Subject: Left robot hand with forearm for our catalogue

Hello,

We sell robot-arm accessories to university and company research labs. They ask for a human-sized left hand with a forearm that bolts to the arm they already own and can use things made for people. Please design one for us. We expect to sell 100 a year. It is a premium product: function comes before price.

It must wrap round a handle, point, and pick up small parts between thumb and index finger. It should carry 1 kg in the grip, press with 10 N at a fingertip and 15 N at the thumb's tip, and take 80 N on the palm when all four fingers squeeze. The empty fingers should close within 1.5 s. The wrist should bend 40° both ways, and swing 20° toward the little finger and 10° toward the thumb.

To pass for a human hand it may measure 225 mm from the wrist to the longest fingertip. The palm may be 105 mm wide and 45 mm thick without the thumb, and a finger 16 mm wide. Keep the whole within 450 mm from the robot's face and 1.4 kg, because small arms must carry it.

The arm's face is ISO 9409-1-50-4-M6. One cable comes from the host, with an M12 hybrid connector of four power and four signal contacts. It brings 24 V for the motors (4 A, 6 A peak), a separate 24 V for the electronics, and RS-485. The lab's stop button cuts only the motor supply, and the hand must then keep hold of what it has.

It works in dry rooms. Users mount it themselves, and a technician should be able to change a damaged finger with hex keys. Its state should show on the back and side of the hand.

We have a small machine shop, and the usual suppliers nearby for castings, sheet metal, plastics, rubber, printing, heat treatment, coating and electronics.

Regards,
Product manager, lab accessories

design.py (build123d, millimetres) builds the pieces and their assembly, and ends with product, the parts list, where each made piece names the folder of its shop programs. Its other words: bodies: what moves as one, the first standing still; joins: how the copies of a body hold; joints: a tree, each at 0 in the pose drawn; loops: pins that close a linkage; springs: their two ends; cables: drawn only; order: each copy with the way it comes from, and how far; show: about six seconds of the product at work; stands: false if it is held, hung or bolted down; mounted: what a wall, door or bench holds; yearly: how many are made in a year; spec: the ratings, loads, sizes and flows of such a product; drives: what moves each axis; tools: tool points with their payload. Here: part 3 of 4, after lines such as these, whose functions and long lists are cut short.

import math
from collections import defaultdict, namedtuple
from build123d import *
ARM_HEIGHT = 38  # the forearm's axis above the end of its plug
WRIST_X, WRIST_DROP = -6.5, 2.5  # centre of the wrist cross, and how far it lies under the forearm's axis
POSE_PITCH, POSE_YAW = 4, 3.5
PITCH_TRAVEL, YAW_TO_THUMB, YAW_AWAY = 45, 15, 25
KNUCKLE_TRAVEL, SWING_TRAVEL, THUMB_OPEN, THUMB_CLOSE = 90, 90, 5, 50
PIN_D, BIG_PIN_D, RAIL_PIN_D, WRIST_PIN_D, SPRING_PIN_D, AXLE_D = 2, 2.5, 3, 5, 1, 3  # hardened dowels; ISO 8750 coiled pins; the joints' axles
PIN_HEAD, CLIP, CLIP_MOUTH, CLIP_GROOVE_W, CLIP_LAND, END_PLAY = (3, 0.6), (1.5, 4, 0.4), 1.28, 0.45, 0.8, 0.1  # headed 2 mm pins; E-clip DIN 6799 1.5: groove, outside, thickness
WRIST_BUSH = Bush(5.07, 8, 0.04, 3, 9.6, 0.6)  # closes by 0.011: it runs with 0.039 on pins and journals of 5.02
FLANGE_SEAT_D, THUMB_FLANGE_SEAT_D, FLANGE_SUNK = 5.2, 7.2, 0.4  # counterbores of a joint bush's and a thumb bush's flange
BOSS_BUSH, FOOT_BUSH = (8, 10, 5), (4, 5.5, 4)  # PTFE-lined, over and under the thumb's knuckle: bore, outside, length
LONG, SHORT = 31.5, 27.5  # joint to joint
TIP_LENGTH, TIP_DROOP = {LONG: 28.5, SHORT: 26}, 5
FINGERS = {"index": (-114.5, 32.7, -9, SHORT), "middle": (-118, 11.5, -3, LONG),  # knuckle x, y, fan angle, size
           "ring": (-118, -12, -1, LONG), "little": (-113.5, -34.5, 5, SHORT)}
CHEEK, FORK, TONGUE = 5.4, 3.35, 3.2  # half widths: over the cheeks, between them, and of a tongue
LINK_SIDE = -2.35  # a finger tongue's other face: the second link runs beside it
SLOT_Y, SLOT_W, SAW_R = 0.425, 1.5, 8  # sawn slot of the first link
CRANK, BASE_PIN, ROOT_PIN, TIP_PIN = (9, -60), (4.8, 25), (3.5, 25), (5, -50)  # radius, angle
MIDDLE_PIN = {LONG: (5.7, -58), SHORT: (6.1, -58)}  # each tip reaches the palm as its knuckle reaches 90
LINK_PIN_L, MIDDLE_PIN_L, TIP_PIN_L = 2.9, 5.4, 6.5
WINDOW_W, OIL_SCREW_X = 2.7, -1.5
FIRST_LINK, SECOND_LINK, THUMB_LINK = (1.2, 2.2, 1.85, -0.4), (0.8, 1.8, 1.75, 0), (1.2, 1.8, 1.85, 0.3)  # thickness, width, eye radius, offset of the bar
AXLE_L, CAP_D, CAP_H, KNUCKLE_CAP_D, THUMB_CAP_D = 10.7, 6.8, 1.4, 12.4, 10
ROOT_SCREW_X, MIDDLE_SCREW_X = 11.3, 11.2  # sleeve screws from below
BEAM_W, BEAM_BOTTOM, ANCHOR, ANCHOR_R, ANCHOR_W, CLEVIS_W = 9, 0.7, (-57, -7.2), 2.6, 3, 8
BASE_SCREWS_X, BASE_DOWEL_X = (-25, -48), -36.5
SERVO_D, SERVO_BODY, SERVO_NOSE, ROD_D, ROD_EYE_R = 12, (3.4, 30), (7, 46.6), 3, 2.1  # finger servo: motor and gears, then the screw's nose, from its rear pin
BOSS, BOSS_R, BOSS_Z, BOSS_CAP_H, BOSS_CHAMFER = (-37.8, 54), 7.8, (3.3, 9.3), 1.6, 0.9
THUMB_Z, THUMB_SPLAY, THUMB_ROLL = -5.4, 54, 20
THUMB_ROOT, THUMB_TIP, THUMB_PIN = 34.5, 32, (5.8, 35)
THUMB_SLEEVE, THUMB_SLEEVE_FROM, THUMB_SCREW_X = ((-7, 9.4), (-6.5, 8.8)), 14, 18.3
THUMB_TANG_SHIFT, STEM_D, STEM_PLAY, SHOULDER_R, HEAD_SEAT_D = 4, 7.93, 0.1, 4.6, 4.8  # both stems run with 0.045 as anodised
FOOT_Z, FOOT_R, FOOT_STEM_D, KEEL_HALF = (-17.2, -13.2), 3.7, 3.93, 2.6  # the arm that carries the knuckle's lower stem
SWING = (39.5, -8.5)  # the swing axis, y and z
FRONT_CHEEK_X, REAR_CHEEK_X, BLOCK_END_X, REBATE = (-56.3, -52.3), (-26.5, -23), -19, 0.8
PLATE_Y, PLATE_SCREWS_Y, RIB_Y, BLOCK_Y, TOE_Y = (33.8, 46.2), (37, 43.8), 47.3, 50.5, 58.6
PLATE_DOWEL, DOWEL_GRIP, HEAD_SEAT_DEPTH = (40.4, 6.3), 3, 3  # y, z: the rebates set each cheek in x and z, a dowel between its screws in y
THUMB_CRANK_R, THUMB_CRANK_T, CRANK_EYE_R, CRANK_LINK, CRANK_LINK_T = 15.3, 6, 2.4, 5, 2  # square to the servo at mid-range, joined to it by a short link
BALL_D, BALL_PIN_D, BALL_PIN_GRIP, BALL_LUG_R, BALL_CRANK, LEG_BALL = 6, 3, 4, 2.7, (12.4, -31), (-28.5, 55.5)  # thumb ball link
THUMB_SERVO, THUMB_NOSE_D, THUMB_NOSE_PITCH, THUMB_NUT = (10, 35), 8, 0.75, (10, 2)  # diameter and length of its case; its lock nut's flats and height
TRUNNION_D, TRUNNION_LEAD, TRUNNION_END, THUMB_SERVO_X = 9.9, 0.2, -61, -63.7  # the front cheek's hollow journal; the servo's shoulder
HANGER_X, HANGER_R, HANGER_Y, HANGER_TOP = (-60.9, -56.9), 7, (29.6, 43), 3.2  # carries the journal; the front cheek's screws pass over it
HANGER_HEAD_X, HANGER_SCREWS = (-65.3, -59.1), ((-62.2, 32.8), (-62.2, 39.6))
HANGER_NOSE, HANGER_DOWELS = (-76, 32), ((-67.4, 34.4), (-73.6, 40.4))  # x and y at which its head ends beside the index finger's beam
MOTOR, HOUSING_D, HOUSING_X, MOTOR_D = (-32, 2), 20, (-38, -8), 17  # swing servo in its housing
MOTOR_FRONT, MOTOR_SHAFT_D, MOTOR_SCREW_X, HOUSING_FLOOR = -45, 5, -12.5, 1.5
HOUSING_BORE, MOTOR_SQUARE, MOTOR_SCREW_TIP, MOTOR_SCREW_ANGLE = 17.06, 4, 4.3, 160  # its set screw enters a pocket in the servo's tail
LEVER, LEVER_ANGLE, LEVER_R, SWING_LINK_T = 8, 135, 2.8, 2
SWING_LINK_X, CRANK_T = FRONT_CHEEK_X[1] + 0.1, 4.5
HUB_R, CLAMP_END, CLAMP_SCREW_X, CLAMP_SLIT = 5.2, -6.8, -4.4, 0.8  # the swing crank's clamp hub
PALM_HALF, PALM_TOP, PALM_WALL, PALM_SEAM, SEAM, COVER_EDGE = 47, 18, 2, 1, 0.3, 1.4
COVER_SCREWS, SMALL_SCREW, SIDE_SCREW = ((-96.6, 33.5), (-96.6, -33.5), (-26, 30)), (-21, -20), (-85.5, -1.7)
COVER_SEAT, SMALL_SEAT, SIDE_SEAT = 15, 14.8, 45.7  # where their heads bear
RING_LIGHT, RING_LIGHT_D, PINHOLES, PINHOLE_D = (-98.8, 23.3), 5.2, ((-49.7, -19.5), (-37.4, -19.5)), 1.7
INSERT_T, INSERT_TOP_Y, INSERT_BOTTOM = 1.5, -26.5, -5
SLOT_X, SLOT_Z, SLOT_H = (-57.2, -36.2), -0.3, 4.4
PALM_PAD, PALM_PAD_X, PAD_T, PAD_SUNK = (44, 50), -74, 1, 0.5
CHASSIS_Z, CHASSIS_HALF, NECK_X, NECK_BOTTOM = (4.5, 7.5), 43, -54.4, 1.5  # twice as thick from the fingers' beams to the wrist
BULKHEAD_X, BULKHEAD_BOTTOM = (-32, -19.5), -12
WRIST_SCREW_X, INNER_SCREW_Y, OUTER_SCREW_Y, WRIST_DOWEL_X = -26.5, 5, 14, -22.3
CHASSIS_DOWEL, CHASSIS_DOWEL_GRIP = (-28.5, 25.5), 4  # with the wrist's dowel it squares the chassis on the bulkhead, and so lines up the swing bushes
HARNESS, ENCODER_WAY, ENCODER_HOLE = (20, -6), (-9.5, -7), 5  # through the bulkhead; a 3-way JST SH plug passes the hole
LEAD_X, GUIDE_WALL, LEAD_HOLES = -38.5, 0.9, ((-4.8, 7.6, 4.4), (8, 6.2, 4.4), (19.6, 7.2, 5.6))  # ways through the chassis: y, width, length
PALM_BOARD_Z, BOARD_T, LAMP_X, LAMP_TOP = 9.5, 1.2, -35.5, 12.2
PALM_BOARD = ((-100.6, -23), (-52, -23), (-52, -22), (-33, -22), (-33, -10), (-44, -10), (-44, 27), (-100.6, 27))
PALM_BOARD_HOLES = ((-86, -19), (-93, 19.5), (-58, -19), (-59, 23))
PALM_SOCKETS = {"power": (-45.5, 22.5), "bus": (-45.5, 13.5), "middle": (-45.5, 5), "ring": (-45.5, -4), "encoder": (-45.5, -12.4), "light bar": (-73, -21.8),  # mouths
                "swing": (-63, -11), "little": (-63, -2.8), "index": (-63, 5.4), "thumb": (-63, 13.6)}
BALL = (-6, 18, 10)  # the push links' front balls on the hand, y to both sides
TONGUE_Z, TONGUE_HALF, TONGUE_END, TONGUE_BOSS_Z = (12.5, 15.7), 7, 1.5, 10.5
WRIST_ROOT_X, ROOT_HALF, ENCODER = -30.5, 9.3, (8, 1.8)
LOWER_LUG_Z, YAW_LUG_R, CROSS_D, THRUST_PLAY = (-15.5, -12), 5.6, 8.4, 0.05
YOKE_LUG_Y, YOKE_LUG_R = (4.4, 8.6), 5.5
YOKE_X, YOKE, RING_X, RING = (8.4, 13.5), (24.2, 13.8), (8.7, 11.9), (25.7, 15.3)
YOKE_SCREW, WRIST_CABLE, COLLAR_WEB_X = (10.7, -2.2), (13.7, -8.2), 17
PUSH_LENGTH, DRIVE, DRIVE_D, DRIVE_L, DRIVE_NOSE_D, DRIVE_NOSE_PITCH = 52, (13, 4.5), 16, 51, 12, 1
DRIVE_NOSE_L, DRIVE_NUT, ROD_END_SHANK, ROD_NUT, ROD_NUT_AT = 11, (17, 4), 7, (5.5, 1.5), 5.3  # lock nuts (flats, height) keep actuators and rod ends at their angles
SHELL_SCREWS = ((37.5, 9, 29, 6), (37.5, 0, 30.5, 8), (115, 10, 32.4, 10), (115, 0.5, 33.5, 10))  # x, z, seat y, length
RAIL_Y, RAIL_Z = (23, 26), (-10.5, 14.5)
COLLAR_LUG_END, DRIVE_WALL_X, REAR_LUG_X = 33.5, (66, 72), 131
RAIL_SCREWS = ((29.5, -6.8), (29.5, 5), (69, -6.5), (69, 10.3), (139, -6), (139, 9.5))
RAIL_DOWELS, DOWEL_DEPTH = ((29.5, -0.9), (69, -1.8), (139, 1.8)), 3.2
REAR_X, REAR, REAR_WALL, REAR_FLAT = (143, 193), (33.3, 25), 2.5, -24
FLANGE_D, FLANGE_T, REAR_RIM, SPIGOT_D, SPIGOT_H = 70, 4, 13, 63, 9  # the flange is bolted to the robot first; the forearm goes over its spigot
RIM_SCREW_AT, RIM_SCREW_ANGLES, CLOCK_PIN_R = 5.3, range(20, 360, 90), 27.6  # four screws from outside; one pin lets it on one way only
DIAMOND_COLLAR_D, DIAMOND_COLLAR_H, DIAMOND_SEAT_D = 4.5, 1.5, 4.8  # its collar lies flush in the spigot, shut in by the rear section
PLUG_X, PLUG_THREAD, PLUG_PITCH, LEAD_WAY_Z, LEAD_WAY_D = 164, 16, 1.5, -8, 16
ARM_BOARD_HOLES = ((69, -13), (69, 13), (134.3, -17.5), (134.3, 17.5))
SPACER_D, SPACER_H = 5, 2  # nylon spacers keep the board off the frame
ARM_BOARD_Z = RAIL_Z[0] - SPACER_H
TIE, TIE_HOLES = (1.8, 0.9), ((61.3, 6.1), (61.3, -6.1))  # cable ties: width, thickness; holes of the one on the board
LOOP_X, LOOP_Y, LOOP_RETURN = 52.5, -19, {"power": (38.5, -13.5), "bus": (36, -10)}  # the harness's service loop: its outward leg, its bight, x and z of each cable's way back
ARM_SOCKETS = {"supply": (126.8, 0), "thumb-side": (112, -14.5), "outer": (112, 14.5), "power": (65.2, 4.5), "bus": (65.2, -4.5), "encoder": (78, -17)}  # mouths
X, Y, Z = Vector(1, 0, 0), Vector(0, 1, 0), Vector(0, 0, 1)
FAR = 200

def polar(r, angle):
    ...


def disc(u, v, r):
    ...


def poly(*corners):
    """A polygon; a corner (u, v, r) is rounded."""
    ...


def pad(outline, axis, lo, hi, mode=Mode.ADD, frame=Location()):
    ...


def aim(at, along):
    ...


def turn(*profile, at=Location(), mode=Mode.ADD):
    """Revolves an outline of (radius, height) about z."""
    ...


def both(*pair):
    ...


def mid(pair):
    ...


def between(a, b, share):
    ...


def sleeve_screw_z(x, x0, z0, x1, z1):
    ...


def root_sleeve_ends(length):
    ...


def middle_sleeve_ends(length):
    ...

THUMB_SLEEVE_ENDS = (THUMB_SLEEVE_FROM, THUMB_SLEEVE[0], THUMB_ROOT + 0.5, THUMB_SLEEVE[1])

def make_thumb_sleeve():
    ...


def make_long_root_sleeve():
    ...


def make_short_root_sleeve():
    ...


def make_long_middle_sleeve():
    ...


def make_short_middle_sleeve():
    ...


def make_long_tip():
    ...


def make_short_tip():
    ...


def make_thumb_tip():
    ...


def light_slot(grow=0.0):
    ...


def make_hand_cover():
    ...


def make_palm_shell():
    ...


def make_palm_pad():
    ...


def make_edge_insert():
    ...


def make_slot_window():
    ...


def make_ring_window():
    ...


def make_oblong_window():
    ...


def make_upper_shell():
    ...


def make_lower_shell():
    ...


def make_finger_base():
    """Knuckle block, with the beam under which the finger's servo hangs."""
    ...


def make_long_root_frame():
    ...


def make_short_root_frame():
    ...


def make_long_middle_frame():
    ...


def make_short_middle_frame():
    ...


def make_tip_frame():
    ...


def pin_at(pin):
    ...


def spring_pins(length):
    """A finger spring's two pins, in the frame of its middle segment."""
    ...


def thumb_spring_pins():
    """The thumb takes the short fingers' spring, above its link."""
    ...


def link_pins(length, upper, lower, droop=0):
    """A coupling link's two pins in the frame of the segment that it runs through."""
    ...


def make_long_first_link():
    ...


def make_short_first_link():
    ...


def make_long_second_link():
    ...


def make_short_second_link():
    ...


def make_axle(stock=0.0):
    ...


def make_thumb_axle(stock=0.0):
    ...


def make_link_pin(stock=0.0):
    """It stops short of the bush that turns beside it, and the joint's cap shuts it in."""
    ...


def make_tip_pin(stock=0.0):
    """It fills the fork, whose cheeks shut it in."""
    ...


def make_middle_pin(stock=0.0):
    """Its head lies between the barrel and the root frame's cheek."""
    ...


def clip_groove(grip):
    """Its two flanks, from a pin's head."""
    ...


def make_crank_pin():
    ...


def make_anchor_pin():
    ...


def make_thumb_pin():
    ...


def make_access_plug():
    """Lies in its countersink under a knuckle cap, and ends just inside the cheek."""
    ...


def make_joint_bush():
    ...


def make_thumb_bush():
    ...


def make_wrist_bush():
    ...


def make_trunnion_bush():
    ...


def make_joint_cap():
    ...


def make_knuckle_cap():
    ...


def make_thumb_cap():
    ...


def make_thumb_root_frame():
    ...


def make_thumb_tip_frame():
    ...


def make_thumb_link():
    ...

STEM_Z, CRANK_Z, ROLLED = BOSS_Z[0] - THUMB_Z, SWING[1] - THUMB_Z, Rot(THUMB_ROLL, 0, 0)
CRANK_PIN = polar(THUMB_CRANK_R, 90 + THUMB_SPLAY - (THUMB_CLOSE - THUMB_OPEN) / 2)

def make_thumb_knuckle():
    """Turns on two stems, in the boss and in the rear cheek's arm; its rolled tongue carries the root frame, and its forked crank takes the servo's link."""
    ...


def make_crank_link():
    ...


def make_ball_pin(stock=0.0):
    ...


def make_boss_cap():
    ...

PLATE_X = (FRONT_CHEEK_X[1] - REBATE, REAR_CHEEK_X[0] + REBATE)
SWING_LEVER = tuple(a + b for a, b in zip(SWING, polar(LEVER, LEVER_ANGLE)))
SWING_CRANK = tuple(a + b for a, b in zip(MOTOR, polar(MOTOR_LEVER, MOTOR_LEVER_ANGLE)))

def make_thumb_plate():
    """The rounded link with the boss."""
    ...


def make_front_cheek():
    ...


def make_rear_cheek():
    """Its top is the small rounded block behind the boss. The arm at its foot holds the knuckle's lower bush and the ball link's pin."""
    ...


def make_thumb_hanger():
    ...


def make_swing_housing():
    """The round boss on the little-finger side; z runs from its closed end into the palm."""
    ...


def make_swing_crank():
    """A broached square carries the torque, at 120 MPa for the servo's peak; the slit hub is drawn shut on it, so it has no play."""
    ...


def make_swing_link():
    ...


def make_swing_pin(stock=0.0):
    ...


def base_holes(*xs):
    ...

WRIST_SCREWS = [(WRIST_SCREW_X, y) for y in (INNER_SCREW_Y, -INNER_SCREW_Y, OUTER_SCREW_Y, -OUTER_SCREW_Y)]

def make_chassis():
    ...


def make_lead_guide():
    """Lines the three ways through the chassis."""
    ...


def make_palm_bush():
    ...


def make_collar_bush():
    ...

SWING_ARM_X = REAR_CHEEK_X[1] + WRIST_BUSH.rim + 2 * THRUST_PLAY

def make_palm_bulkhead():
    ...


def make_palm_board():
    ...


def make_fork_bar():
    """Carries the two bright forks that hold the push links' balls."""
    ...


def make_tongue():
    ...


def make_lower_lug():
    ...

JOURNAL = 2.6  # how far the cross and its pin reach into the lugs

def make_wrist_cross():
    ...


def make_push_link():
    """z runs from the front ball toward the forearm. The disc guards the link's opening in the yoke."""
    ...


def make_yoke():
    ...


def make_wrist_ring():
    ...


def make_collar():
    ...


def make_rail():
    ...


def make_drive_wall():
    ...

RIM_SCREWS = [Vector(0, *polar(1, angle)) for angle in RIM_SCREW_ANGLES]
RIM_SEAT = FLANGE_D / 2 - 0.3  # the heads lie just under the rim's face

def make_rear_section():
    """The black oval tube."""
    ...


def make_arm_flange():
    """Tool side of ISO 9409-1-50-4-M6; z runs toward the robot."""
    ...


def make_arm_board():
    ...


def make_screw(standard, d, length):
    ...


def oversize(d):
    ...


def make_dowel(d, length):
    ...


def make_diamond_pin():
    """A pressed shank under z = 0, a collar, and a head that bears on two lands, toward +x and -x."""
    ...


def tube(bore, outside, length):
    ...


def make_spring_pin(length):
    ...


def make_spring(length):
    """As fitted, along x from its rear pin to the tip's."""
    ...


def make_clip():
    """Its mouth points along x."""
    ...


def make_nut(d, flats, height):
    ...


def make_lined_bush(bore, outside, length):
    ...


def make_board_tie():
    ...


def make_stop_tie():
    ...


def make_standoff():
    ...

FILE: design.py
def make_light_bar():
    with BuildPart() as p:
        pad(light_slot(), "Y", -PALM_HALF + INSERT_T + 0.9, -PALM_HALF + INSERT_T + 1.9)
    return p.part


def make_plug():
    """M12 hybrid panel plug; its M16 x 1.5 thread points to -z."""
    with BuildPart() as p:
        pad(poly(*(polar(10.4, a) for a in range(0, 360, 60))), "Z", 0, 4)
        turn((0, -6), (PLUG_THREAD / 2, -6), (PLUG_THREAD / 2, 0), (6, 0), (6, 14), (4.7, 14), (4.7, 5), (0, 5))
        for angle in range(22, 360, 45):  # four power contacts, four for signals
            pad(disc(*polar(2.9, angle), 0.5 if angle < 180 else 0.3), "Z", 5, 12)
    return p.part


# ======== Where everything stands ========
ARM = Pos(0, 0, ARM_HEIGHT)
CROSS = ARM * Pos(WRIST_X, 0, -WRIST_DROP) * Rot(0, -POSE_PITCH, 0)
HAND = CROSS * Rot(0, 0, POSE_YAW) * Pos(-WRIST_X, 0, 0)
THUMB_BASE = HAND * Pos(*BOSS, THUMB_Z) * Rot(0, 0, 180 - THUMB_SPLAY)
THUMB = THUMB_BASE * Rot(THUMB_ROLL, 0, 0)


def on_palm(finger):
    x, y, fan, _ = FINGERS[finger]
    return Pos(x, y, 0) * Rot(0, 0, 180 + fan)


places, bodies, joins, joints, loops, drives, springs, bought = defaultdict(list), defaultdict(list, forearm=[]), [], [], [], [], [], {}
STEEL = 0.00785  # grams in a cubic millimetre
WRIST_AT_REST = {"wrist pitch": 0, "wrist yaw": 0}


def spot(frame, at=(0, 0, 0)):
    return (frame * Pos(Vector(at))).position


def way(frame, along):
    return spot(frame, along) - frame.position


def listed(v):
    return [round(c, 4) for c in v]


def copy_of(piece, at, body):
    places[piece].append(at)
    bodies[body].append(f"{piece}-{len(places[piece])}")
    return bodies[body][-1]

class Stage:
    """Copies that go together in one frame, step by step. put() takes a copy's place and the side that it comes from."""

    def __init__(self, name, frame, body):
        self.name, self.frame, self.body, self.steps = name, frame, body, []

    def step(self, copies, side=None, *further, travel=FAR):
        step = {"put": copies}
        if further:
            step["path"] = [listed(way(self.frame, move)) for move in (side, *further)]
        elif side is not None:
            step |= {"from": listed(way(self.frame, Vector(side).normalized())), "travel": travel}
        self.steps.append(step)

    def put(self, piece, at=Location(), side=None, body=None, travel=FAR, **joined):
        copy = copy_of(piece, self.frame * at, body or self.body)
        self.step([copy], side, travel=travel)
        joins.extend([copy, other, how] for how, other in joined.items())
        return copy

    def unit(self, side, *parts):
        """The parts of one bought unit: piece, place, body."""
        copies = [copy_of(piece, self.frame * at, body or self.body) for piece, at, body in parts]
        self.step(copies, side)
        return copies

    def tie(self, piece, at):
        copy = copy_of(piece, self.frame * Pos(at), self.body)
        self.steps.append({"put": [copy], "in_place": "tied"})
        return copy

    def take(self, stage, side, *further):
        self.steps.append({"group": stage.name, "steps": stage.steps})
        self.step(["@" + stage.name], side, *further)

    def screw(self, standard, d, length, at, out, body=None):
        """Cap screws are class 12.9, the others A4; all but the flange's go in with medium thread locker."""
        kind = {"ISO4762": "Cap screw", "ISO10642": "Countersunk screw", "ISO7380": "Button screw", "ISO4026": "Set screw"}[standard]
        bought[f"{kind} M{d}x{length}"] = {"bought": f"{standard} M{d}x{length}", "finish": "blackened steel" if standard == "ISO4762" else "stainless steel"}
        return self.put(f"{kind} M{d}x{length}", aim(at, out), out, body)

    def pin(self, name, standard, d, length, at, out, into, body):
        piece = f"{name} {d}x{length}"
        bought[piece] = {"bought": f"{standard} {d} x {length}", "finish": "steel", "grams": round(STEEL * math.pi / 4 * d ** 2 * length, 2)}
        return self.put(piece, aim(at, out), out, body, press=into)

    def dowel(self, d, length, at, out, into, body=None):
        """at: its inner end."""
        return self.pin("Dowel", f"hardened steel dowel pin, ground {oversize(d)} oversize,", d, length, at, out, into, body)

    def clevis_pin(self, piece, grip, middle, out, clip_side, into, body=None):
        """It comes from the side out; its E-clip is then pushed on from clip_side."""
        head = middle + out * grip / 2
        pin = self.put(piece, aim(head, out), out, body, press=into)
        self.put("E-clip", Plane(origin=head + out * clip_groove(grip)[0], x_dir=-clip_side, z_dir=out).location, clip_side, body, travel=CLIP[1], snap=pin)

    def spring_pin(self, length, middle, into):
        return self.pin("Coiled pin", "coiled spring pin ISO 8750", SPRING_PIN_D, length, middle - Y * length / 2, Y, into, None)

    def spring(self, piece, pins, frame, side, rear_body):
        """Its front hook goes into the tip's barrel; the other is drawn back and pinned once the joint is closed."""
        copy = self.put(piece, self.frame.inverse() * frame * from_to(*pins, (pins[1] - pins[0]).cross(Y)), side, rear_body)
        springs.append({"copy": copy, "from": [rear_body, listed(spot(frame, pins[0]))], "to": [self.body, listed(spot(frame, pins[1]))]})


def joint(name, kind, on, moves, at, axis, **more):
    joints.append({"name": name, "type": kind, "on": on, "moves": moves, "at": listed(at), "axis": listed(axis), **more})


def hinge(name, on, moves, frame, at=(0, 0, 0), axis=Y, **more):
    joint(name, "hinge", on, moves, spot(frame, at), way(frame, axis), **more)


def loop(first, second, frame, at, axis=Y, **more):
    loops.append({"between": [first, second], "at": listed(spot(frame, at)), "axis": listed(way(frame, axis)), **more})


def drive(name, by, rated, peak, speed, **more):
    drives.append({"joint": name, "by": by, "rated": rated, "peak": peak, "speed": speed, **more})


def from_to(a, b, normal):
    """A place at a whose x points to b."""
    return Plane(origin=a, x_dir=Vector(b) - Vector(a), z_dir=normal).location


def joint_bushes(stage, tongue, body=None, side=-TONGUE, piece="Joint bush"):
    for y, out in ((TONGUE - FLANGE_SUNK, Y), (side + FLANGE_SUNK, -Y)):
        stage.put(piece, aim((0, y, 0), out), out, body, press=tongue)


def axle(stage, x, into, piece="Axle"):
    stage.put(piece, aim((x, -AXLE_L / 2, 0), Y), Y, press=into)


def cap_joint(stage, x, caps=("Joint cap", "Joint cap")):
    for out, piece in zip((Y, -Y), caps):
        stage.put(piece, aim(Vector(x, 0, 0) + out * CHEEK, out), out)
        stage.screw("ISO10642", 2, 5, Vector(x, 0, 0) + out * (CHEEK + CAP_H), out)


def flat_link_at(pins, y, thickness):
    return from_to(pins[0] + Y * (y - thickness / 2), pins[1] + Y * (y - thickness / 2), Y)


def build_finger(name):
    """One finger with its servo. Gives its stage."""
    length = FINGERS[name][3]
    size, frame, along = "Long" if length == LONG else "Short", HAND * on_palm(name), Pos(length, 0, 0)
    root_b, middle_b, tip_b, first_b, second_b, case_b, rod_b = (f"{name} {part}" for part in ("root", "middle", "tip", "first link", "second link", "servo", "servo rod"))
    first, second = link_pins(length, BASE_PIN, MIDDLE_PIN[length]), link_pins(length, ROOT_PIN, TIP_PIN, TIP_DROOP)
    anchor, crank, second_y = Vector(ANCHOR[0], 0, ANCHOR[1]), pin_at(CRANK), (LINK_SIDE - FORK) / 2

    end = Stage(f"{name} end segment", frame * along * along * Rot(0, TIP_DROOP, 0), tip_b)
    tongue = end.put("Tip frame")
    joint_bushes(end, tongue, side=LINK_SIDE)
    end.spring(f"{size} spring", spring_pins(length), frame * along, Z - X, middle_b)
    end.spring_pin(5, spot(end.frame.inverse() * frame * along, spring_pins(length)[1]), tongue)
    end.put(f"{size} tip", side=X, glue=tongue)
    end.put("Tip pin", aim(pin_at(TIP_PIN) + Y * TIP_PIN_L / 2, -Y), -Y, press=tongue)
    end.put(f"{size} second link", end.frame.inverse() * frame * along * flat_link_at(second, second_y, SECOND_LINK[0]), -Y, second_b)

    middle = Stage(f"{name} middle segment", frame * along, middle_b)
    tongue = middle.put(f"{size} middle frame")
    joint_bushes(middle, tongue, side=LINK_SIDE)
    middle.put(f"{size} first link", along.inverse() * flat_link_at(first, SLOT_Y, FIRST_LINK[0]), -Z, first_b)
    middle.put("Middle pin", aim(pin_at(MIDDLE_PIN[length]) + Y * LINK_SIDE, -Y), -Y, press=tongue)
    middle.put(f"{size} middle sleeve", side=X)
    middle.screw("ISO10642", 2, 4, (MIDDLE_SCREW_X, 0, sleeve_screw_z(MIDDLE_SCREW_X, *middle_sleeve_ends(length))), -Z)
    middle.take(end, X)
    axle(middle, length, tongue)
    cap_joint(middle, length)
    middle.spring_pin(5, spring_pins(length)[0], tongue)

    finger = Stage(f"{name} finger", frame, root_b)
    base = finger.put("Finger base", body="hand")
    joint_bushes(finger, base, "hand")
    finger.dowel(PIN_D, 6, (BASE_DOWEL_X, 0, CHASSIS_Z[1] - 6.2), Z, base, "hand")
    servo_at = from_to(anchor, crank, (crank - anchor).cross(Y))
    servo = finger.unit(-Z, ("Finger servo case", servo_at, case_b), ("Finger servo rod", servo_at * Pos((crank - anchor).length, 0, 0), rod_b))
    finger.clevis_pin("Anchor pin", CLEVIS_W, anchor, Y, -Z, base, "hand")
    root = finger.put(f"{size} root frame", side=X)
    axle(finger, 0, root)
    finger.clevis_pin("Crank pin", 2 * CHEEK, crank, Y, -Z, root)
    finger.put(f"{size} root sleeve", side=X)
    finger.screw("ISO10642", 2, 5, (ROOT_SCREW_X, 0, sleeve_screw_z(ROOT_SCREW_X, *root_sleeve_ends(length))), -Z)
    finger.take(middle, X)
    finger.dowel(PIN_D, 6, first[0] + Y * 3, -Y, base, "hand")
    finger.put("Access plug", aim(first[0] - Y * CHEEK, -Y), -Y)
    finger.put("Link pin", aim(along.position + second[0] + Y * (LINK_PIN_L - CHEEK), -Y), -Y, press=root)
    axle(finger, length, root)
    cap_joint(finger, length)
    cap_joint(finger, 0, ("Knuckle cap", "Knuckle cap"))
    finger.screw("ISO4762", 1.6, 3, (OIL_SCREW_X, 0, 5.2), Z, "hand")

    hinge(f"{name} knuckle", "hand", root_b, frame, range=[0, KNUCKLE_TRAVEL], after=WRIST_AT_REST)
    # The outer joints have no range of their own: the links turn them 70 to 74 and about 50 degrees. The servo runs 12.3 of its 13 mm.
    hinge(f"{name} middle joint", root_b, middle_b, frame * along)
    hinge(f"{name} end joint", middle_b, tip_b, frame * along * along)
    hinge(first_b, "hand", first_b, frame, first[0] + Y * SLOT_Y)
    hinge(second_b, root_b, second_b, frame * along, second[0] + Y * second_y)
    hinge(f"{name} servo rock", "hand", case_b, frame, anchor)
    joint(f"{name} servo stroke", "slide", case_b, rod_b, spot(frame * servo_at, (SERVO_NOSE[1] - 2, 0, 0)), way(frame * servo_at, X))
    loop(first_b, middle_b, frame, first[1] + Y * SLOT_Y)
    loop(second_b, tip_b, frame * along, second[1] + Y * second_y)
    loop(rod_b, root_b, frame, crank)
    drive(f"{name} knuckle", servo, 1.5, 2.3, 80)  # the speed is without load
    return finger


def on_swing(x, at=SWING):
    return Vector(x, *at)


ROOT_BALL = pin_at(BALL_CRANK) - Y * (CHEEK + BALL_D / 2)
CHEEK_BALL = Vector(*LEG_BALL, FOOT_Z[0] - BALL_D / 2)
THUMB_CRANK_PIN = spot(HAND.inverse() * THUMB_BASE, (*CRANK_PIN, CRANK_Z))
ROD_PIN = on_swing(THUMB_CRANK_PIN.X - math.sqrt(CRANK_LINK ** 2 - (THUMB_CRANK_PIN.Y - SWING[0]) ** 2))
BALL_LINK_ENDS = [(spot(HAND.inverse() * THUMB, ROOT_BALL), way(HAND.inverse() * THUMB, -Y)), (CHEEK_BALL, -Z)]


def build_thumb():
    """The thumb on its carrier. Gives its stage and the front cheek."""
    link, along = link_pins(THUMB_ROOT, THUMB_PIN, TIP_PIN), Pos(THUMB_ROOT, 0, 0)
    end = Stage("thumb end segment", THUMB * along, "thumb tip")
    tongue = end.put("Thumb tip frame")
    joint_bushes(end, tongue)
    end.put("Thumb link", along.inverse() * flat_link_at(link, SLOT_Y, THUMB_LINK[0]), -Z, "thumb link")
    end.dowel(PIN_D, 6, pin_at(TIP_PIN) - Y * 3, Y, tongue)
    end.spring("Short spring", thumb_spring_pins(), THUMB, Z - X, "thumb root")
    end.spring_pin(5, thumb_spring_pins()[1] - along.position, tongue)
    end.put("Thumb tip", side=X, glue=tongue)

    digit = Stage("thumb digit", THUMB, "thumb root")
    knuckle = digit.put("Thumb knuckle", ROLLED.inverse(), body="thumb knuckle")
    joint_bushes(digit, knuckle, "thumb knuckle", piece="Thumb bush")
    root = digit.put("Thumb root frame", side=X)
    axle(digit, 0, root, "Thumb axle")
    digit.put("Thumb sleeve", side=X)
    digit.screw("ISO10642", 2, 5, (THUMB_SCREW_X, 0, sleeve_screw_z(THUMB_SCREW_X, *THUMB_SLEEVE_ENDS)), -Z)
    digit.take(end, X)
    digit.dowel(PIN_D, 6, link[0] - Y * 3, Y, knuckle, "thumb knuckle")
    digit.put("Access plug", aim(link[0] + Y * CHEEK, Y), Y)
    axle(digit, THUMB_ROOT, root)
    cap_joint(digit, THUMB_ROOT, ("Thumb cap", "Thumb cap"))
    digit.spring_pin(10, thumb_spring_pins()[0] - Y * SLOT_Y, root)
    cap_joint(digit, 0, ("Dark knuckle cap", "Joint cap"))  # the small cap leaves room for the rear cheek
    digit.frame, drop = HAND, Z * CRANK_LINK_T / 2
    digit.put("Crank link", from_to(THUMB_CRANK_PIN - drop, ROD_PIN - drop, Z), -X, "thumb crank link")
    digit.clevis_pin("Thumb pin", THUMB_CRANK_T, THUMB_CRANK_PIN, -Z, -Y, knuckle, "thumb knuckle")

    thumb = Stage("thumb", HAND, "thumb carrier")
    plate = thumb.put("Thumb plate")
    thumb.put("Boss bush", Pos(*BOSS, BOSS_Z[0]), Z, press=plate)
    thumb.take(digit, -Z)
    stem_top = BOSS_Z[0] + BOSS_BUSH[2] + STEM_PLAY
    thumb.put("Boss cap", Pos(*BOSS, stem_top), Z, "thumb knuckle")
    thumb.screw("ISO10642", 2.5, 6, (*BOSS, stem_top + BOSS_CAP_H), Z, "thumb knuckle")
    foot = Stage("thumb foot", HAND, "thumb carrier")
    rear = foot.put("Rear cheek")
    foot.put("Foot bush", Pos(*BOSS, FOOT_Z[0]), -Z, press=rear)
    foot.dowel(WRIST_PIN_D, 8, on_swing(REAR_CHEEK_X[0]), X, rear)
    thumb.take(foot, -Z)
    thumb.dowel(PIN_D, 8, (PLATE_X[1] - DOWEL_GRIP, *PLATE_DOWEL), X, plate)
    for y in PLATE_SCREWS_Y:
        thumb.screw("ISO4762", 2.5, 8, (BLOCK_END_X - HEAD_SEAT_DEPTH, y, mid(BOSS_Z)), X)
    thumb.dowel(PIN_D, 6, (PLATE_X[0] + DOWEL_GRIP, *PLATE_DOWEL), -X, plate)
    front = thumb.put("Front cheek", side=-X)
    for y in PLATE_SCREWS_Y:
        thumb.screw("ISO4762", 2.5, 8, (FRONT_CHEEK_X[0], y, mid(BOSS_Z)), -X)
    balls = [aim(*end) for end in BALL_LINK_ENDS]
    thumb.unit(BALL_LINK_ENDS[0][1], ("Ball link", Location(), "thumb ball link"), ("Link ball", balls[0], "thumb root"), ("Link ball", balls[1], None))
    for (centre, axis), into, body in zip(BALL_LINK_ENDS, (root, rear), ("thumb root", None)):
        thumb.put("Ball pin", aim(centre + axis * BALL_D / 2, axis), axis, body, press=into)

    hinge("thumb swing", "hand", "thumb carrier", HAND, on_swing(SWING_ARM_X), -X, range=[0, SWING_TRAVEL], after=WRIST_AT_REST | {"thumb base": 0})
    hinge("thumb base", "thumb carrier", "thumb knuckle", HAND, (*BOSS, mid(BOSS_Z)), Z, range=[-THUMB_OPEN, THUMB_CLOSE], after=WRIST_AT_REST | {"thumb swing": 0})
    # Ball link and flat link turn the outer joints about 26 and 35 degrees. The servo runs 14 of its 15 mm. Swung right across, the empty thumb meets the palm at 38.
    hinge("thumb middle joint", "thumb knuckle", "thumb root", THUMB)
    hinge("thumb end joint", "thumb root", "thumb tip", THUMB * along)
    hinge("thumb link", "thumb knuckle", "thumb link", THUMB, link[0] + Y * SLOT_Y)
    joint("thumb ball link", "ball", "thumb carrier", "thumb ball link", spot(HAND, CHEEK_BALL), way(HAND, (BALL_LINK_ENDS[0][0] - CHEEK_BALL).normalized()))
    hinge("thumb crank link", "thumb knuckle", "thumb crank link", HAND, THUMB_CRANK_PIN, Z)
    joint("thumb servo stroke", "slide", "thumb carrier", "thumb servo rod", spot(HAND, on_swing(FRONT_CHEEK_X[0])), way(HAND, X))
    loop("thumb link", "thumb tip", THUMB, link[1] + Y * SLOT_Y)
    loop("thumb ball link", "thumb root", THUMB, ROOT_BALL, type="ball")
    loop("thumb crank link", "thumb servo rod", HAND, ROD_PIN, Z)
    return thumb, front


def build_hand():
    """The palm's frame with thumb, fingers and board. Gives its stage."""
    hand, (under, top) = Stage("hand", HAND, "hand"), CHASSIS_Z
    bulkhead = hand.put("Palm bulkhead")
    hand.put("Palm bush", aim((BULKHEAD_X[1], *HARNESS), X), X, glue=bulkhead)
    hand.put("Wrist bush", aim(on_swing(SWING_ARM_X), -X), -X, press=bulkhead)
    housing = Plane(origin=on_swing(HOUSING_X[1], MOTOR), x_dir=(0, *polar(1, MOTOR_SCREW_ANGLE)), z_dir=-X).location
    hand.put("Swing housing", housing, X, press=bulkhead)
    crank = from_to(on_swing(MOTOR_FRONT - 0.6 - CRANK_T, MOTOR), on_swing(MOTOR_FRONT - 0.6 - CRANK_T, SWING_CRANK), X)
    servo = hand.unit(-X, ("Swing servo case", housing, None), ("Swing servo shaft", crank, "swing crank"))
    hand.screw("ISO4026", 2.5, 5, spot(housing, (MOTOR_SCREW_TIP + 5, 0, HOUSING_X[1] - MOTOR_SCREW_X)), way(housing, X))
    lever = hand.put("Swing crank", crank, -X, "swing crank", clamp=servo[1])
    hand.screw("ISO4762", 2, 10, spot(crank, (CLAMP_SCREW_X, HUB_R, CRANK_T / 2)), way(crank, Y), "swing crank")
    thumb, cheek = build_thumb()
    hand.take(thumb, -X * 5, Y * 40)
    hand.put("Swing link", from_to(on_swing(SWING_LINK_X, SWING_CRANK), on_swing(SWING_LINK_X, SWING_LEVER), X), -Y, "swing link")
    hand.put("Swing pin", aim(on_swing(SWING_LINK_X - 0.1, SWING_CRANK), -X), -X, "swing crank", press=lever)
    hand.put("Swing pin", aim(on_swing(SWING_LINK_X + SWING_LINK_T + 0.1, SWING_LEVER), X), X, "thumb carrier", travel=8, press=cheek)
    hanger = Stage("thumb hanger", HAND, "hand")
    block = hanger.put("Thumb hanger")
    hanger.put("Trunnion bush", aim(on_swing(HANGER_X[1]), X), X, press=block)
    for at in HANGER_DOWELS:
        hanger.dowel(PIN_D, 6, (*at, under - DOWEL_GRIP), Z, block)
    hand.take(hanger, -X)
    closer = Stage("thumb servo", HAND, "thumb carrier")
    thumb_servo = closer.unit(None, ("Thumb servo case", aim(on_swing(FRONT_CHEEK_X[1]), -X), None), ("Thumb servo rod", Pos(ROD_PIN), "thumb servo rod"))
    closer.put("Thumb servo nut", aim(on_swing(TRUNNION_END), -X), X)
    hand.take(closer, -X)
    hand.clevis_pin("Thumb pin", THUMB_CRANK_T, ROD_PIN, -Z, Y, thumb_servo[1], "thumb servo rod")

    plate = Stage("chassis", HAND, "hand")
    chassis = plate.put("Chassis")
    for at in PALM_BOARD_HOLES:
        plate.put("Standoff", Pos(*at, under), -Z, press=chassis)
    plate.put("Lead guide", side=Z, glue=chassis)
    hand.take(plate, Z)
    hand.dowel(BIG_PIN_D, 10, (*CHASSIS_DOWEL, NECK_BOTTOM - CHASSIS_DOWEL_GRIP), Z, bulkhead)
    hand.dowel(BIG_PIN_D, 20, (WRIST_DOWEL_X, 0, TONGUE_Z[1] - 20.3), Z, bulkhead)
    hand.dowel(BIG_PIN_D, 8, (WRIST_DOWEL_X, 0, LOWER_LUG_Z[0] + 8.3), -Z, bulkhead)
    hand.put("Fork bar", side=Z)
    for at in WRIST_SCREWS[2:]:
        hand.screw("ISO10642", 3, 16, (*at, TONGUE_Z[0]), Z)
    for at in HANGER_SCREWS:
        hand.screw("ISO10642", 2.5, 6, (*at, top), Z)
    for name in FINGERS:
        hand.take(build_finger(name), -Z)
    for at in base_holes(*BASE_SCREWS_X):
        hand.screw("ISO10642", 2.5, 6, (*at, top), Z)
    hand.put("Palm board", Pos(0, 0, PALM_BOARD_Z), Z)
    for at in PALM_BOARD_HOLES:
        hand.screw("ISO7380", 2.5, 5, (*at, PALM_BOARD_Z + BOARD_T), Z)

    hinge("swing crank", "hand", "swing crank", HAND, on_swing(MOTOR_FRONT + 3, MOTOR), X)
    hinge("swing link", "swing crank", "swing link", HAND, on_swing(SWING_LINK_X + 1, SWING_CRANK), X)
    loop("swing link", "thumb carrier", HAND, on_swing(SWING_LINK_X + 1, SWING_LEVER), X)
    drive("thumb swing", servo, 1, 1.5, 64)  # 1 N m, raised 1.12 times by the levers, less a tenth for friction; 15 N at the open tip need 0.95. The speed is the slowest, at the swing's end
    drive("thumb base", thumb_servo, 1.55, 2.3, 45)  # 130 and 195 N on a lever of 13 or more, less a tenth for friction; 15 N at the open tip need 1.4 N m
    return hand


def rail_dowels(stage, at, into):
    for out in (Y, -Y):
        stage.dowel(RAIL_PIN_D, 6, Vector(at[0], 0, at[1]) + out * (RAIL_Y[0] - DOWEL_DEPTH), out, into)


def build_forearm():
    """The rear section, on which all else is built. Gives its stage."""
    arm = Stage("forearm", ARM, "forearm")
    rail_dowels(arm, RAIL_DOWELS[2], arm.put("Rear section"))
    arm.put("Supply plug", aim((PLUG_X, 0, REAR_FLAT), -Z), -Z)
    return arm


def fit_flange(arm):
    """It comes last: the user takes it off and bolts it to the robot."""
    flange, end = Stage("flange", ARM, "forearm"), REAR_X[1]
    plate = flange.put("Arm flange", Plane(origin=(end, 0, 0), x_dir=Y, z_dir=X).location)
    # The spigot centres the forearm; the pin's lands face along the rim, so that it only clocks it.
    flange.put("Diamond pin", Plane(origin=(end - SPIGOT_H + DIAMOND_COLLAR_H, 0, CLOCK_PIN_R), x_dir=Y, z_dir=-X).location, -X, press=plate)
    arm.take(flange, X)
    for out in RIM_SCREWS:
        arm.screw("ISO10642", 4, 10, X * (end - RIM_SCREW_AT) + out * RIM_SEAT, out)


def build_wrist(arm):
    """Drives, rails, collar, cross and links; then the hand is hung on them."""
    wall, front = Stage("wrist drives", ARM, "forearm"), Stage("wrist", ARM, "forearm")
    drive_wall, collar = wall.put("Drive wall"), front.put("Collar")
    rail_dowels(wall, RAIL_DOWELS[1], drive_wall)
    yoke = front.put("Yoke", side=-X)
    for y, z in both(*YOKE_SCREW):
        front.screw("ISO4762", 3, 8, (COLLAR_WEB_X, y, z), X)
    front.put("Collar bush", aim((COLLAR_WEB_X, *WRIST_CABLE), X), X, glue=collar)
    front.put("Wrist ring", side=-X, glue=yoke)
    centre, cross_at = Vector(WRIST_X, 0, -WRIST_DROP), ARM.inverse() * CROSS
    for out in (Y, -Y):  # drawn into the lugs from inside
        bush = copy_of("Wrist bush", ARM * aim(centre + out * YOKE_LUG_Y[0], -out), "forearm")
        front.step([bush], -out * (WRIST_BUSH.length + 0.5), -X * 20)
        joins.append([bush, yoke, "press"])
    cross = front.put("Wrist cross", cross_at, -X, "wrist cross")
    pin = front.dowel(WRIST_PIN_D, 14, centre - Y * (YOKE_LUG_Y[0] + JOURNAL), Y, cross, "wrist cross")
    fit_encoder(front, centre + Y * (YOKE_LUG_Y[0] + JOURNAL), Y, yoke, pin)

    pins, motors = [], []
    for side, name in ((1, "thumb-side"), (-1, "outer")):
        ball_at, (y, z) = spot(ARM.inverse() * HAND, (BALL[0], side * BALL[1], BALL[2])), (side * DRIVE[0], DRIVE[1])
        rear_at = Vector(ball_at.X + math.sqrt(PUSH_LENGTH ** 2 - (ball_at.Y - y) ** 2 - (ball_at.Z - z) ** 2), y, z)
        line, link_b, rod_b = (rear_at - ball_at).normalized(), f"{name} push link", f"{name} drive rod"
        eye_axis = (Y - line * Y.dot(line)).normalized()
        motor, eye = Stage(f"{name} drive", ARM, "forearm"), Stage(f"{name} rear rod end", ARM, link_b)
        motors.append(motor.unit(None, ("Wrist drive case", aim((DRIVE_WALL_X[0], y, z), X), None), ("Wrist drive rod", Pos(rear_at), rod_b)))
        motor.put("Drive nut", aim((DRIVE_WALL_X[1], y, z), X), -X)
        wall.take(motor, X)
        front.put("Push link", aim(ball_at, line), -line, link_b)
        front.unit(-line, ("Rod end", from_to(ball_at, rear_at, eye_axis), link_b), ("Rod end ball", aim(ball_at, way(ARM.inverse() * HAND, Y)), "hand"))
        eye.unit(None, ("Rod end", from_to(rear_at, ball_at, eye_axis), None), ("Rod end ball", aim(rear_at, Y), rod_b))
        eye.put("Rod end nut", aim(rear_at - line * ROD_NUT_AT, -line), -line)
        front.take(eye, line)
        pins.append((rear_at, side, motors[-1][1], rod_b))
        joint(f"{name} drive stroke", "slide", "forearm", rod_b, spot(ARM, (DRIVE_WALL_X[1], y, z)), X)
        joint(link_b, "ball", rod_b, link_b, spot(ARM, rear_at), line)
        loop(link_b, "hand", ARM, ball_at, type="ball")

    for side in (1, -1):
        arm.put("Rail", Pos(0, RAIL_Y[1] if side > 0 else -RAIL_Y[0], 0) * Rot(90, 0, 0), side * Y)
        if side > 0:
            arm.take(wall, -Y)
        for x, z in RAIL_SCREWS[2:]:
            arm.screw("ISO7380", 3, 6 if x < REAR_LUG_X else 8, (x, side * RAIL_Y[1], z), side * Y)
    arm.take(front, -X)
    rail_dowels(arm, RAIL_DOWELS[0], collar)
    for side in (1, -1):
        for x, z in RAIL_SCREWS[:2]:
            arm.screw("ISO7380", 3, 6, (x, side * RAIL_Y[1], z), side * Y)
    for at, side, rod, body in pins:
        arm.dowel(BIG_PIN_D, 10, at - Y * side * 5, side * Y, rod, body)
    for at in ARM_BOARD_HOLES:
        arm.put("Board spacer", Pos(*at, ARM_BOARD_Z), -Z)
    board = arm.put("Forearm board", Pos(0, 0, ARM_BOARD_Z) * Rot(180, 0, 0), -Z)
    for at in ARM_BOARD_HOLES:
        arm.screw("ISO7380", 2.5, 8, (*at, ARM_BOARD_Z - BOARD_T), -Z)
    joins.append([arm.tie("Board tie", (TIE_HOLES[0][0], 0, ARM_BOARD_Z)), board, "tie"])  # relieves the harness's plugs

    # Each range holds with the other axis as drawn. Together, the controller keeps pitch / 45 + yaw / 25 under 1, clear of the yoke
    hinge("wrist pitch", "forearm", "wrist cross", CROSS, axis=-Y, range=[-PITCH_TRAVEL - POSE_PITCH, PITCH_TRAVEL - POSE_PITCH], after={"wrist yaw": 0})
    hinge("wrist yaw", "wrist cross", "hand", CROSS, axis=Z, range=[-YAW_TO_THUMB - POSE_YAW, YAW_AWAY - POSE_YAW], after={"wrist pitch": 0})
    arm.frame, arm.body = HAND, "hand"
    arm.take(build_hand(), -X)
    for y, x in both(BALL[1], BALL[0]):
        out = Y * math.copysign(1, y)
        arm.dowel(BIG_PIN_D, 10, Vector(x, y, BALL[2]) - out * 5, out, "Fork bar-1")
    for piece, face, z, out, length in (("Lower lug", LOWER_LUG_Z[1], LOWER_LUG_Z[0], -Z, 8), ("Tongue", TONGUE_BOSS_Z, TONGUE_Z[1], Z, 20)):
        lug = Stage(piece.lower(), HAND, "hand")
        lug.put("Wrist bush", aim((WRIST_X, 0, face), -out), -out, press=lug.put(piece))
        arm.take(lug, out)
        for at in WRIST_SCREWS[:2]:
            arm.screw("ISO10642", 3, length, (*at, z), out)
    fit_encoder(arm, Vector(WRIST_X, 0, LOWER_LUG_Z[1] - JOURNAL), -Z, "Lower lug-1", cross)
    arm.tie("Stop tie", (BULKHEAD_X[0] - TIE[0] / 2, *HARNESS))  # a pull on the harness ends at the palm's bush
    # Both actuators, 230 and 322 N each, drive both axes: one is listed for each axis
    drive("wrist pitch", motors[0], 3, 4.2, 120, **{"with": "wrist yaw"})  # at the links' shortest lever, 6.7; it is 10 at mid-range
    drive("wrist yaw", motors[1], 3, 4.2, 120, **{"with": "wrist pitch"})  # they could give 12 N m: the processor reads each bridge's shunt and sets its limit, 117 N in pure yaw


def fit_encoder(stage, at, out, lug, shaft):
    magnet, case = stage.unit(out, ("Encoder magnet", aim(at, out), "wrist cross"), ("Encoder", aim(at + out * 0.6, out), None))
    joins.extend([[magnet, shaft, "glue"], [case, lug, "glue"]])


def fit_covers(arm):
    shell = arm.put("Palm shell", side=-Z)
    for at in WRIST_SCREWS[2:]:
        arm.screw("ISO10642", 3, 12, (*at, -PALM_TOP), -Z)
    for out in (-Y, Y):
        arm.screw("ISO7380", 2.5, 4, Vector(SIDE_SCREW[0], 0, SIDE_SCREW[1]) + out * SIDE_SEAT, out)
    arm.put("Palm pad", Pos(PALM_PAD_X, 0, PAD_SUNK - PALM_TOP - PAD_T), -Z, glue=shell)
    lid, edge = Stage("cover", HAND, "hand"), Stage("edge insert", HAND, "hand")
    cover, insert = lid.put("Hand cover"), edge.put("Edge insert")
    edge.put("Light bar", side=Y, glue=edge.put("Slot window", side=Y, glue=insert))
    lid.take(edge, -Y)
    joins.append([insert, cover, "glue"])
    lid.put("Ring window", Pos(*RING_LIGHT, 0), -Z, glue=cover)
    lid.put("Oblong window", side=-Z, glue=cover)
    arm.take(lid, Z)
    for at in COVER_SCREWS:
        arm.screw("ISO7380", 2.5, 10, (*at, COVER_SEAT), Z)
    arm.screw("ISO4762", 2, 6, (*SMALL_SCREW, SMALL_SEAT), Z)
    arm.frame, arm.body = ARM, "forearm"
    arm.put("Lower shell", side=-Z)
    arm.put("Upper shell", side=Z)
    for x, z, seat, length in SHELL_SCREWS:
        for out in (Y, -Y):
            arm.screw("ISO4762", 2.5, length, Vector(x, 0, z) + out * seat, out)


whole = build_forearm()
build_wrist(whole)
fit_covers(whole)
fit_flange(whole)


# ======== Cables ========
cables = []


def cable(d, finish, *legs, aside=0.0):
    """Each leg: a body, its frame, and corners in it. Corners are rounded at a little over three diameters; aside: how far it runs beside that line."""
    corners = [(body, spot(frame, at)) for body, frame, *points in legs for at in points]
    ways = [(b - a).normalized() for (_, a), (_, b) in zip(corners, corners[1:])]
    through = [(*corners[0], ways[0])]
    for (body, at), before, after in zip(corners[1:], ways, ways[1:]):
        back = (3.1 * d + abs(aside)) * math.tan(math.radians(before.get_angle(after)) / 2)
        through += [(body, at - before * back, before), (body, at + after * back, after)] if back > 0.15 else [(body, at, after)]
    through.append((*corners[-1], ways[-1]))
    normal, before, rows = ways[0].cross(Z + 0.01 * Y).normalized(), ways[0], []
    for body, at, along in through:
        normal, before = normal - (before + along) * (normal.dot(along) / (1 + before.dot(along))), along
        rows.append([body, listed(at + normal * aside), listed(along)])
    cables.append({"d": d, "finish": finish, "through": rows})


def leads(d, *legs):
    """Two leads side by side."""
    for side, finish in ((1, "red rubber"), (-1, "black rubber")):
        cable(d, finish, *legs, aside=side * d / 2)


PALM_PLUG_Z, ARM_PLUG_Z, OVER_PLUGS_Z, UNDER_LINK_Z = PALM_BOARD_Z + BOARD_T + 1.3, ARM_BOARD_Z - BOARD_T - 1.1, 14.8, -11.3


def to_palm_socket(name, y):
    """Up through the chassis at y: straight into a socket of the first row, or over that row into the second."""
    x, mouth = PALM_SOCKETS[name]
    if x > PALM_BOARD[5][0] - 5:
        return (LEAD_X, y, PALM_PLUG_Z), (x, mouth, PALM_PLUG_Z)
    return (LEAD_X, y, OVER_PLUGS_Z), (x + 10.5, between(y, mouth, 0.6), OVER_PLUGS_Z), (x + 3, mouth, PALM_PLUG_Z), (x, mouth, PALM_PLUG_Z)


def arm_socket(name, out=0.0, aside=0.0):
    x, y = ARM_SOCKETS[name]
    return x + out, aside - y, ARM_PLUG_Z

for name, rise_y in zip(FINGERS, (8, 6, -4, -2)):
    tail = [(ANCHOR[0] + SERVO_BODY[0] - back, 0, UNDER_LINK_Z) for back in (0, 1, 7)]
    leads(0.9, (f"{name} servo", HAND * on_palm(name), *tail[:2]), ("hand", HAND * on_palm(name), tail[2]),
          ("hand", HAND, (LEAD_X, rise_y, UNDER_LINK_Z - (name in ("index", "little"))), *to_palm_socket(name, rise_y)))
leads(0.9, ("hand", HAND, (LEAD_X - 3.5, MOTOR[0] + MOTOR_D / 2 - 1.5, -3), (LEAD_X - 3.5, -12, -3), (LEAD_X, -6, -3), *to_palm_socket("swing", -6)))
leads(0.9, ("thumb carrier", HAND, *(on_swing(THUMB_SERVO_X - 2) + Vector(0, *polar(THUMB_SERVO[0] / 2 + out, -135)) for out in (0, 2.5))),
      ("hand", HAND, (THUMB_SERVO_X + 1, 29.5, -14.8), (-48, 13, -14.8), (LEAD_X, 10, -14.8), *to_palm_socket("thumb", 10)))
leads(0.7, ("hand", HAND, (WRIST_X, 0.3 - ENCODER[0] / 2, -16.9), (WRIST_X, ENCODER_WAY[0], -16.9), (WRIST_X, *ENCODER_WAY), (LEAD_X + 1, *ENCODER_WAY), (LEAD_X + 1, -7.7, -1), *to_palm_socket("encoder", -7.7)))
leads(0.7, ("hand", HAND, (SLOT_X[0], -43.9, SLOT_Z), (-63, -43.4, SLOT_Z), (-68, -42, 7), (PALM_SOCKETS["light bar"][0], -35, PALM_PLUG_Z), (*PALM_SOCKETS["light bar"], PALM_PLUG_Z)))
for side, finish, name in ((1, "red rubber", "power"), (-1, "grey rubber", "bus")):
    near, (y, z), (x, mouth), (back, height) = 1.1 * side, WRIST_CABLE, PALM_SOCKETS[name], LOOP_RETURN[name]
    # The service loop lies free under the push links. The harness slides through the collar's bush: the wrist draws up to 10 of the loop's 34 or more.
    service_loop = arm_socket(name, LOOP_X - ARM_SOCKETS[name][0]), (LOOP_X, LOOP_Y, height), (back, LOOP_Y, height), (back, near + y, z - 0.4)
    cable(2, finish, ("forearm", ARM, arm_socket(name), *service_loop, (YOKE_X[0] - 4, near + y, z - 0.4)),
          ("hand", HAND, (BULKHEAD_X[1] + 5, near + HARNESS[0], HARNESS[1]), (LEAD_X, near + HARNESS[0], HARNESS[1]), (LEAD_X, LEAD_HOLES[2][0] + 2 * near, PALM_PLUG_Z), (x, mouth, PALM_PLUG_Z)))
    cable(2.4, finish, ("forearm", ARM, (PLUG_X, 2 * near, REAR_FLAT + 6), (PLUG_X, 2 * near, LEAD_WAY_Z - 2), (REAR_X[0] - 2, 2 * near, LEAD_WAY_Z - 2), arm_socket("supply", 5, 2 * near), arm_socket("supply", 0, 2 * near)))
for side, name in ((1, "thumb-side"), (-1, "outer")):
    end, y = DRIVE_WALL_X[0] + DRIVE_NOSE_L + DRIVE_L, side * (DRIVE[0] - 4)
    cable(2, "black rubber", ("forearm", ARM, (end, y, DRIVE[1]), (end + 7, y, DRIVE[1]), (end + 7, y, ARM_PLUG_Z - 3.5), (end - 5, y + side * 3, ARM_PLUG_Z - 3.5), arm_socket(name, 3), arm_socket(name)))
leads(0.7, ("forearm", ARM, (WRIST_X + 3.7, YOKE_LUG_Y[1] + 0.6, -WRIST_DROP - 1.4), (0.5, 10.5, -WRIST_DROP - 2.4), (4, WRIST_CABLE[0], WRIST_CABLE[1] + 1.7), (COLLAR_WEB_X + 4, WRIST_CABLE[0], WRIST_CABLE[1] + 1.7),
                         (45, 17.5, -7), (58, 17.5, ARM_PLUG_Z - 2.5), arm_socket("encoder", -5), arm_socket("encoder")))


def copies(piece, shape):
    return [at * shape for at in places[piece]]


if __name__ == "__main__":
    assembly = Compound(children=[
        *copies("Thumb sleeve", make_thumb_sleeve()),  # Thumb sleeve
        *copies("Long root sleeve", make_long_root_sleeve()),  # Long root sleeve
        *copies("Short root sleeve", make_short_root_sleeve()),  # Short root sleeve
        *copies("Long middle sleeve", make_long_middle_sleeve()),  # Long middle sleeve
        *copies("Short middle sleeve", make_short_middle_sleeve()),  # Short middle sleeve
        *copies("Long tip", make_long_tip()),  # Long tip
        *copies("Short tip", make_short_tip()),  # Short tip
        *copies("Thumb tip", make_thumb_tip()),  # Thumb tip
        *copies("Hand cover", make_hand_cover()),  # Hand cover
        *copies("Palm shell", make_palm_shell()),  # Palm shell
        *copies("Palm pad", make_palm_pad()),  # Palm pad
        *copies("Edge insert", make_edge_insert()),  # Edge insert
        *copies("Slot window", make_slot_window()),  # Slot window
        *copies("Ring window", make_ring_window()),  # Ring window
        *copies("Oblong window", make_oblong_window()),  # Oblong window
        *copies("Upper shell", make_upper_shell()),  # Upper shell
        *copies("Lower shell", make_lower_shell()),  # Lower shell
        *copies("Finger base", make_finger_base()),  # Finger base
        *copies("Long root frame", make_long_root_frame()),  # Long root frame
        *copies("Short root frame", make_short_root_frame()),  # Short root frame
        *copies("Long middle frame", make_long_middle_frame()),  # Long middle frame
        *copies("Short middle frame", make_short_middle_frame()),  # Short middle frame
        *copies("Tip frame", make_tip_frame()),  # Tip frame
        *copies("Long first link", make_long_first_link()),  # Long first link
        *copies("Short first link", make_short_first_link()),  # Short first link
        *copies("Long second link", make_long_second_link()),  # Long second link
        *copies("Short second link", make_short_second_link()),  # Short second link
        *copies("Axle", make_axle()),  # Axle
        *copies("Thumb axle", make_thumb_axle()),  # Thumb axle
        *copies("Link pin", make_link_pin()),  # Link pin
        *copies("Tip pin", make_tip_pin()),  # Tip pin
        *copies("Middle pin", make_middle_pin()),  # Middle pin
        *copies("Crank pin", make_crank_pin()),  # Crank pin
        *copies("Anchor pin", make_anchor_pin()),  # Anchor pin
        *copies("Thumb pin", make_thumb_pin()),  # Thumb pin
        *copies("Access plug", make_access_plug()),  # Access plug
        *copies("Joint bush", make_joint_bush()),  # Joint bush
        *copies("Thumb bush", make_thumb_bush()),  # Thumb bush
        *copies("Wrist bush", make_wrist_bush()),  # Wrist bush
        *copies("Trunnion bush", make_trunnion_bush()),  # Trunnion bush
        *copies("Joint cap", make_joint_cap()),  # Joint cap
        *copies("Dark knuckle cap", make_knuckle_cap()),  # Dark knuckle cap
        *copies("Knuckle cap", make_knuckle_cap()),  # Knuckle cap
        *copies("Thumb cap", make_thumb_cap()),  # Thumb cap
        *copies("Thumb root frame", make_thumb_root_frame()),  # Thumb root frame
        *copies("Thumb tip frame", make_thumb_tip_frame()),  # Thumb tip frame
        *copies("Thumb link", make_thumb_link()),  # Thumb link
        *copies("Thumb knuckle", make_thumb_knuckle()),  # Thumb knuckle
        *copies("Crank link", make_crank_link()),  # Crank link
        *copies("Ball pin", make_ball_pin()),  # Ball pin
        *copies("Boss cap", make_boss_cap()),  # Boss cap
        *copies("Thumb plate", make_thumb_plate()),  # Thumb plate
        *copies("Front cheek", make_front_cheek()),  # Front cheek
        *copies("Rear cheek", make_rear_cheek()),  # Rear cheek
        *copies("Thumb hanger", make_thumb_hanger()),  # Thumb hanger
        *copies("Swing housing", make_swing_housing()),  # Swing housing
        *copies("Swing crank", make_swing_crank()),  # Swing crank
        *copies("Swing link", make_swing_link()),  # Swing link
        *copies("Swing pin", make_swing_pin()),  # Swing pin
        *copies("Chassis", make_chassis()),  # Chassis
        *copies("Lead guide", make_lead_guide()),  # Lead guide
        *copies("Palm bush", make_palm_bush()),  # Palm bush
        *copies("Collar bush", make_collar_bush()),  # Collar bush
        *copies("Palm bulkhead", make_palm_bulkhead()),  # Palm bulkhead
        *copies("Palm board", make_palm_board()),  # Palm board
        *copies("Fork bar", make_fork_bar()),  # Fork bar
        *copies("Tongue", make_tongue()),  # Tongue
        *copies("Lower lug", make_lower_lug()),  # Lower lug
        *copies("Wrist cross", make_wrist_cross()),  # Wrist cross
        *copies("Push link", make_push_link()),  # Push link
        *copies("Yoke", make_yoke()),  # Yoke
        *copies("Wrist ring", make_wrist_ring()),  # Wrist ring
        *copies("Collar", make_collar()),  # Collar
        *copies("Rail", make_rail()),  # Rail
        *copies("Drive wall", make_drive_wall()),  # Drive wall
        *copies("Rear section", make_rear_section()),  # Rear section
        *copies("Arm flange", make_arm_flange()),  # Arm flange
        *copies("Forearm board", make_arm_board()),  # Forearm board
        *copies("Button screw M2.5x4", make_screw("ISO7380", 2.5, 4)),  # Button screw M2.5x4
        *copies("Button screw M2.5x5", make_screw("ISO7380", 2.5, 5)),  # Button screw M2.5x5
        *copies("Button screw M2.5x8", make_screw("ISO7380", 2.5, 8)),  # Button screw M2.5x8
        *copies("Button screw M2.5x10", make_screw("ISO7380", 2.5, 10)),  # Button screw M2.5x10
        *copies("Button screw M3x6", make_screw("ISO7380", 3, 6)),  # Button screw M3x6
        *copies("Button screw M3x8", make_screw("ISO7380", 3, 8)),  # Button screw M3x8
        *copies("Cap screw M1.6x3", make_screw("ISO4762", 1.6, 3)),  # Cap screw M1.6x3
        *copies("Cap screw M2x6", make_screw("ISO4762", 2, 6)),  # Cap screw M2x6
        *copies("Cap screw M2x10", make_screw("ISO4762", 2, 10)),  # Cap screw M2x10
        *copies("Cap screw M2.5x6", make_screw("ISO4762", 2.5, 6)),  # Cap screw M2.5x6
        *copies("Cap screw M2.5x8", make_screw("ISO4762", 2.5, 8)),  # Cap screw M2.5x8
        *copies("Cap screw M2.5x10", make_screw("ISO4762", 2.5, 10)),  # Cap screw M2.5x10
        *copies("Cap screw M3x8", make_screw("ISO4762", 3, 8)),  # Cap screw M3x8
        *copies("Countersunk screw M2x4", make_screw("ISO10642", 2, 4)),  # Countersunk screw M2x4
        *copies("Countersunk screw M2x5", make_screw("ISO10642", 2, 5)),  # Countersunk screw M2x5
        *copies("Countersunk screw M2.5x6", make_screw("ISO10642", 2.5, 6)),  # Countersunk screw M2.5x6
        *copies("Countersunk screw M3x8", make_screw("ISO10642", 3, 8)),  # Countersunk screw M3x8
        *copies("Countersunk screw M3x12", make_screw("ISO10642", 3, 12)),  # Countersunk screw M3x12
        *copies("Countersunk screw M3x16", make_screw("ISO10642", 3, 16)),  # Countersunk screw M3x16
        *copies("Countersunk screw M3x20", make_screw("ISO10642", 3, 20)),  # Countersunk screw M3x20
        *copies("Countersunk screw M4x10", make_screw("ISO10642", 4, 10)),  # Countersunk screw M4x10
        *copies("Set screw M2.5x5", make_screw("ISO4026", 2.5, 5)),  # Set screw M2.5x5
        *copies("Coiled pin 1x5", make_spring_pin(5)),  # Coiled pin 1x5
        *copies("Coiled pin 1x10", make_spring_pin(10)),  # Coiled pin 1x10
        *copies("E-clip", make_clip()),  # E-clip
        *copies("Dowel 2x6", make_dowel(2, 6)),  # Dowel 2x6
        *copies("Dowel 2x8", make_dowel(2, 8)),  # Dowel 2x8
        *copies("Dowel 2.5x8", make_dowel(2.5, 8)),  # Dowel 2.5x8
        *copies("Dowel 2.5x10", make_dowel(2.5, 10)),  # Dowel 2.5x10
        *copies("Dowel 2.5x20", make_dowel(2.5, 20)),  # Dowel 2.5x20
        *copies("Dowel 3x6", make_dowel(3, 6)),  # Dowel 3x6
        *copies("Dowel 5x8", make_dowel(5, 8)),  # Dowel 5x8
        *copies("Dowel 5x14", make_dowel(5, 14)),  # Dowel 5x14
        *copies("Diamond pin", make_diamond_pin()),  # Diamond pin
        *copies("Boss bush", make_lined_bush(*BOSS_BUSH)),  # Boss bush
        *copies("Foot bush", make_lined_bush(*FOOT_BUSH)),  # Foot bush
        *copies("Long spring", make_spring(LONG)),  # Long spring
        *copies("Short spring", make_spring(SHORT)),  # Short spring
        *copies("Thumb servo nut", make_nut(THUMB_NOSE_D, *THUMB_NUT)),  # Thumb servo nut
        *copies("Drive nut", make_nut(DRIVE_NOSE_D, *DRIVE_NUT)),  # Drive nut
        *copies("Rod end nut", make_nut(3, *ROD_NUT)),  # Rod end nut
        *copies("Board spacer", tube(2.7, SPACER_D, SPACER_H)),  # Board spacer
        *copies("Board tie", make_board_tie()),  # Board tie
        *copies("Stop tie", make_stop_tie()),  # Stop tie
        *copies("Standoff", make_standoff()),  # Standoff
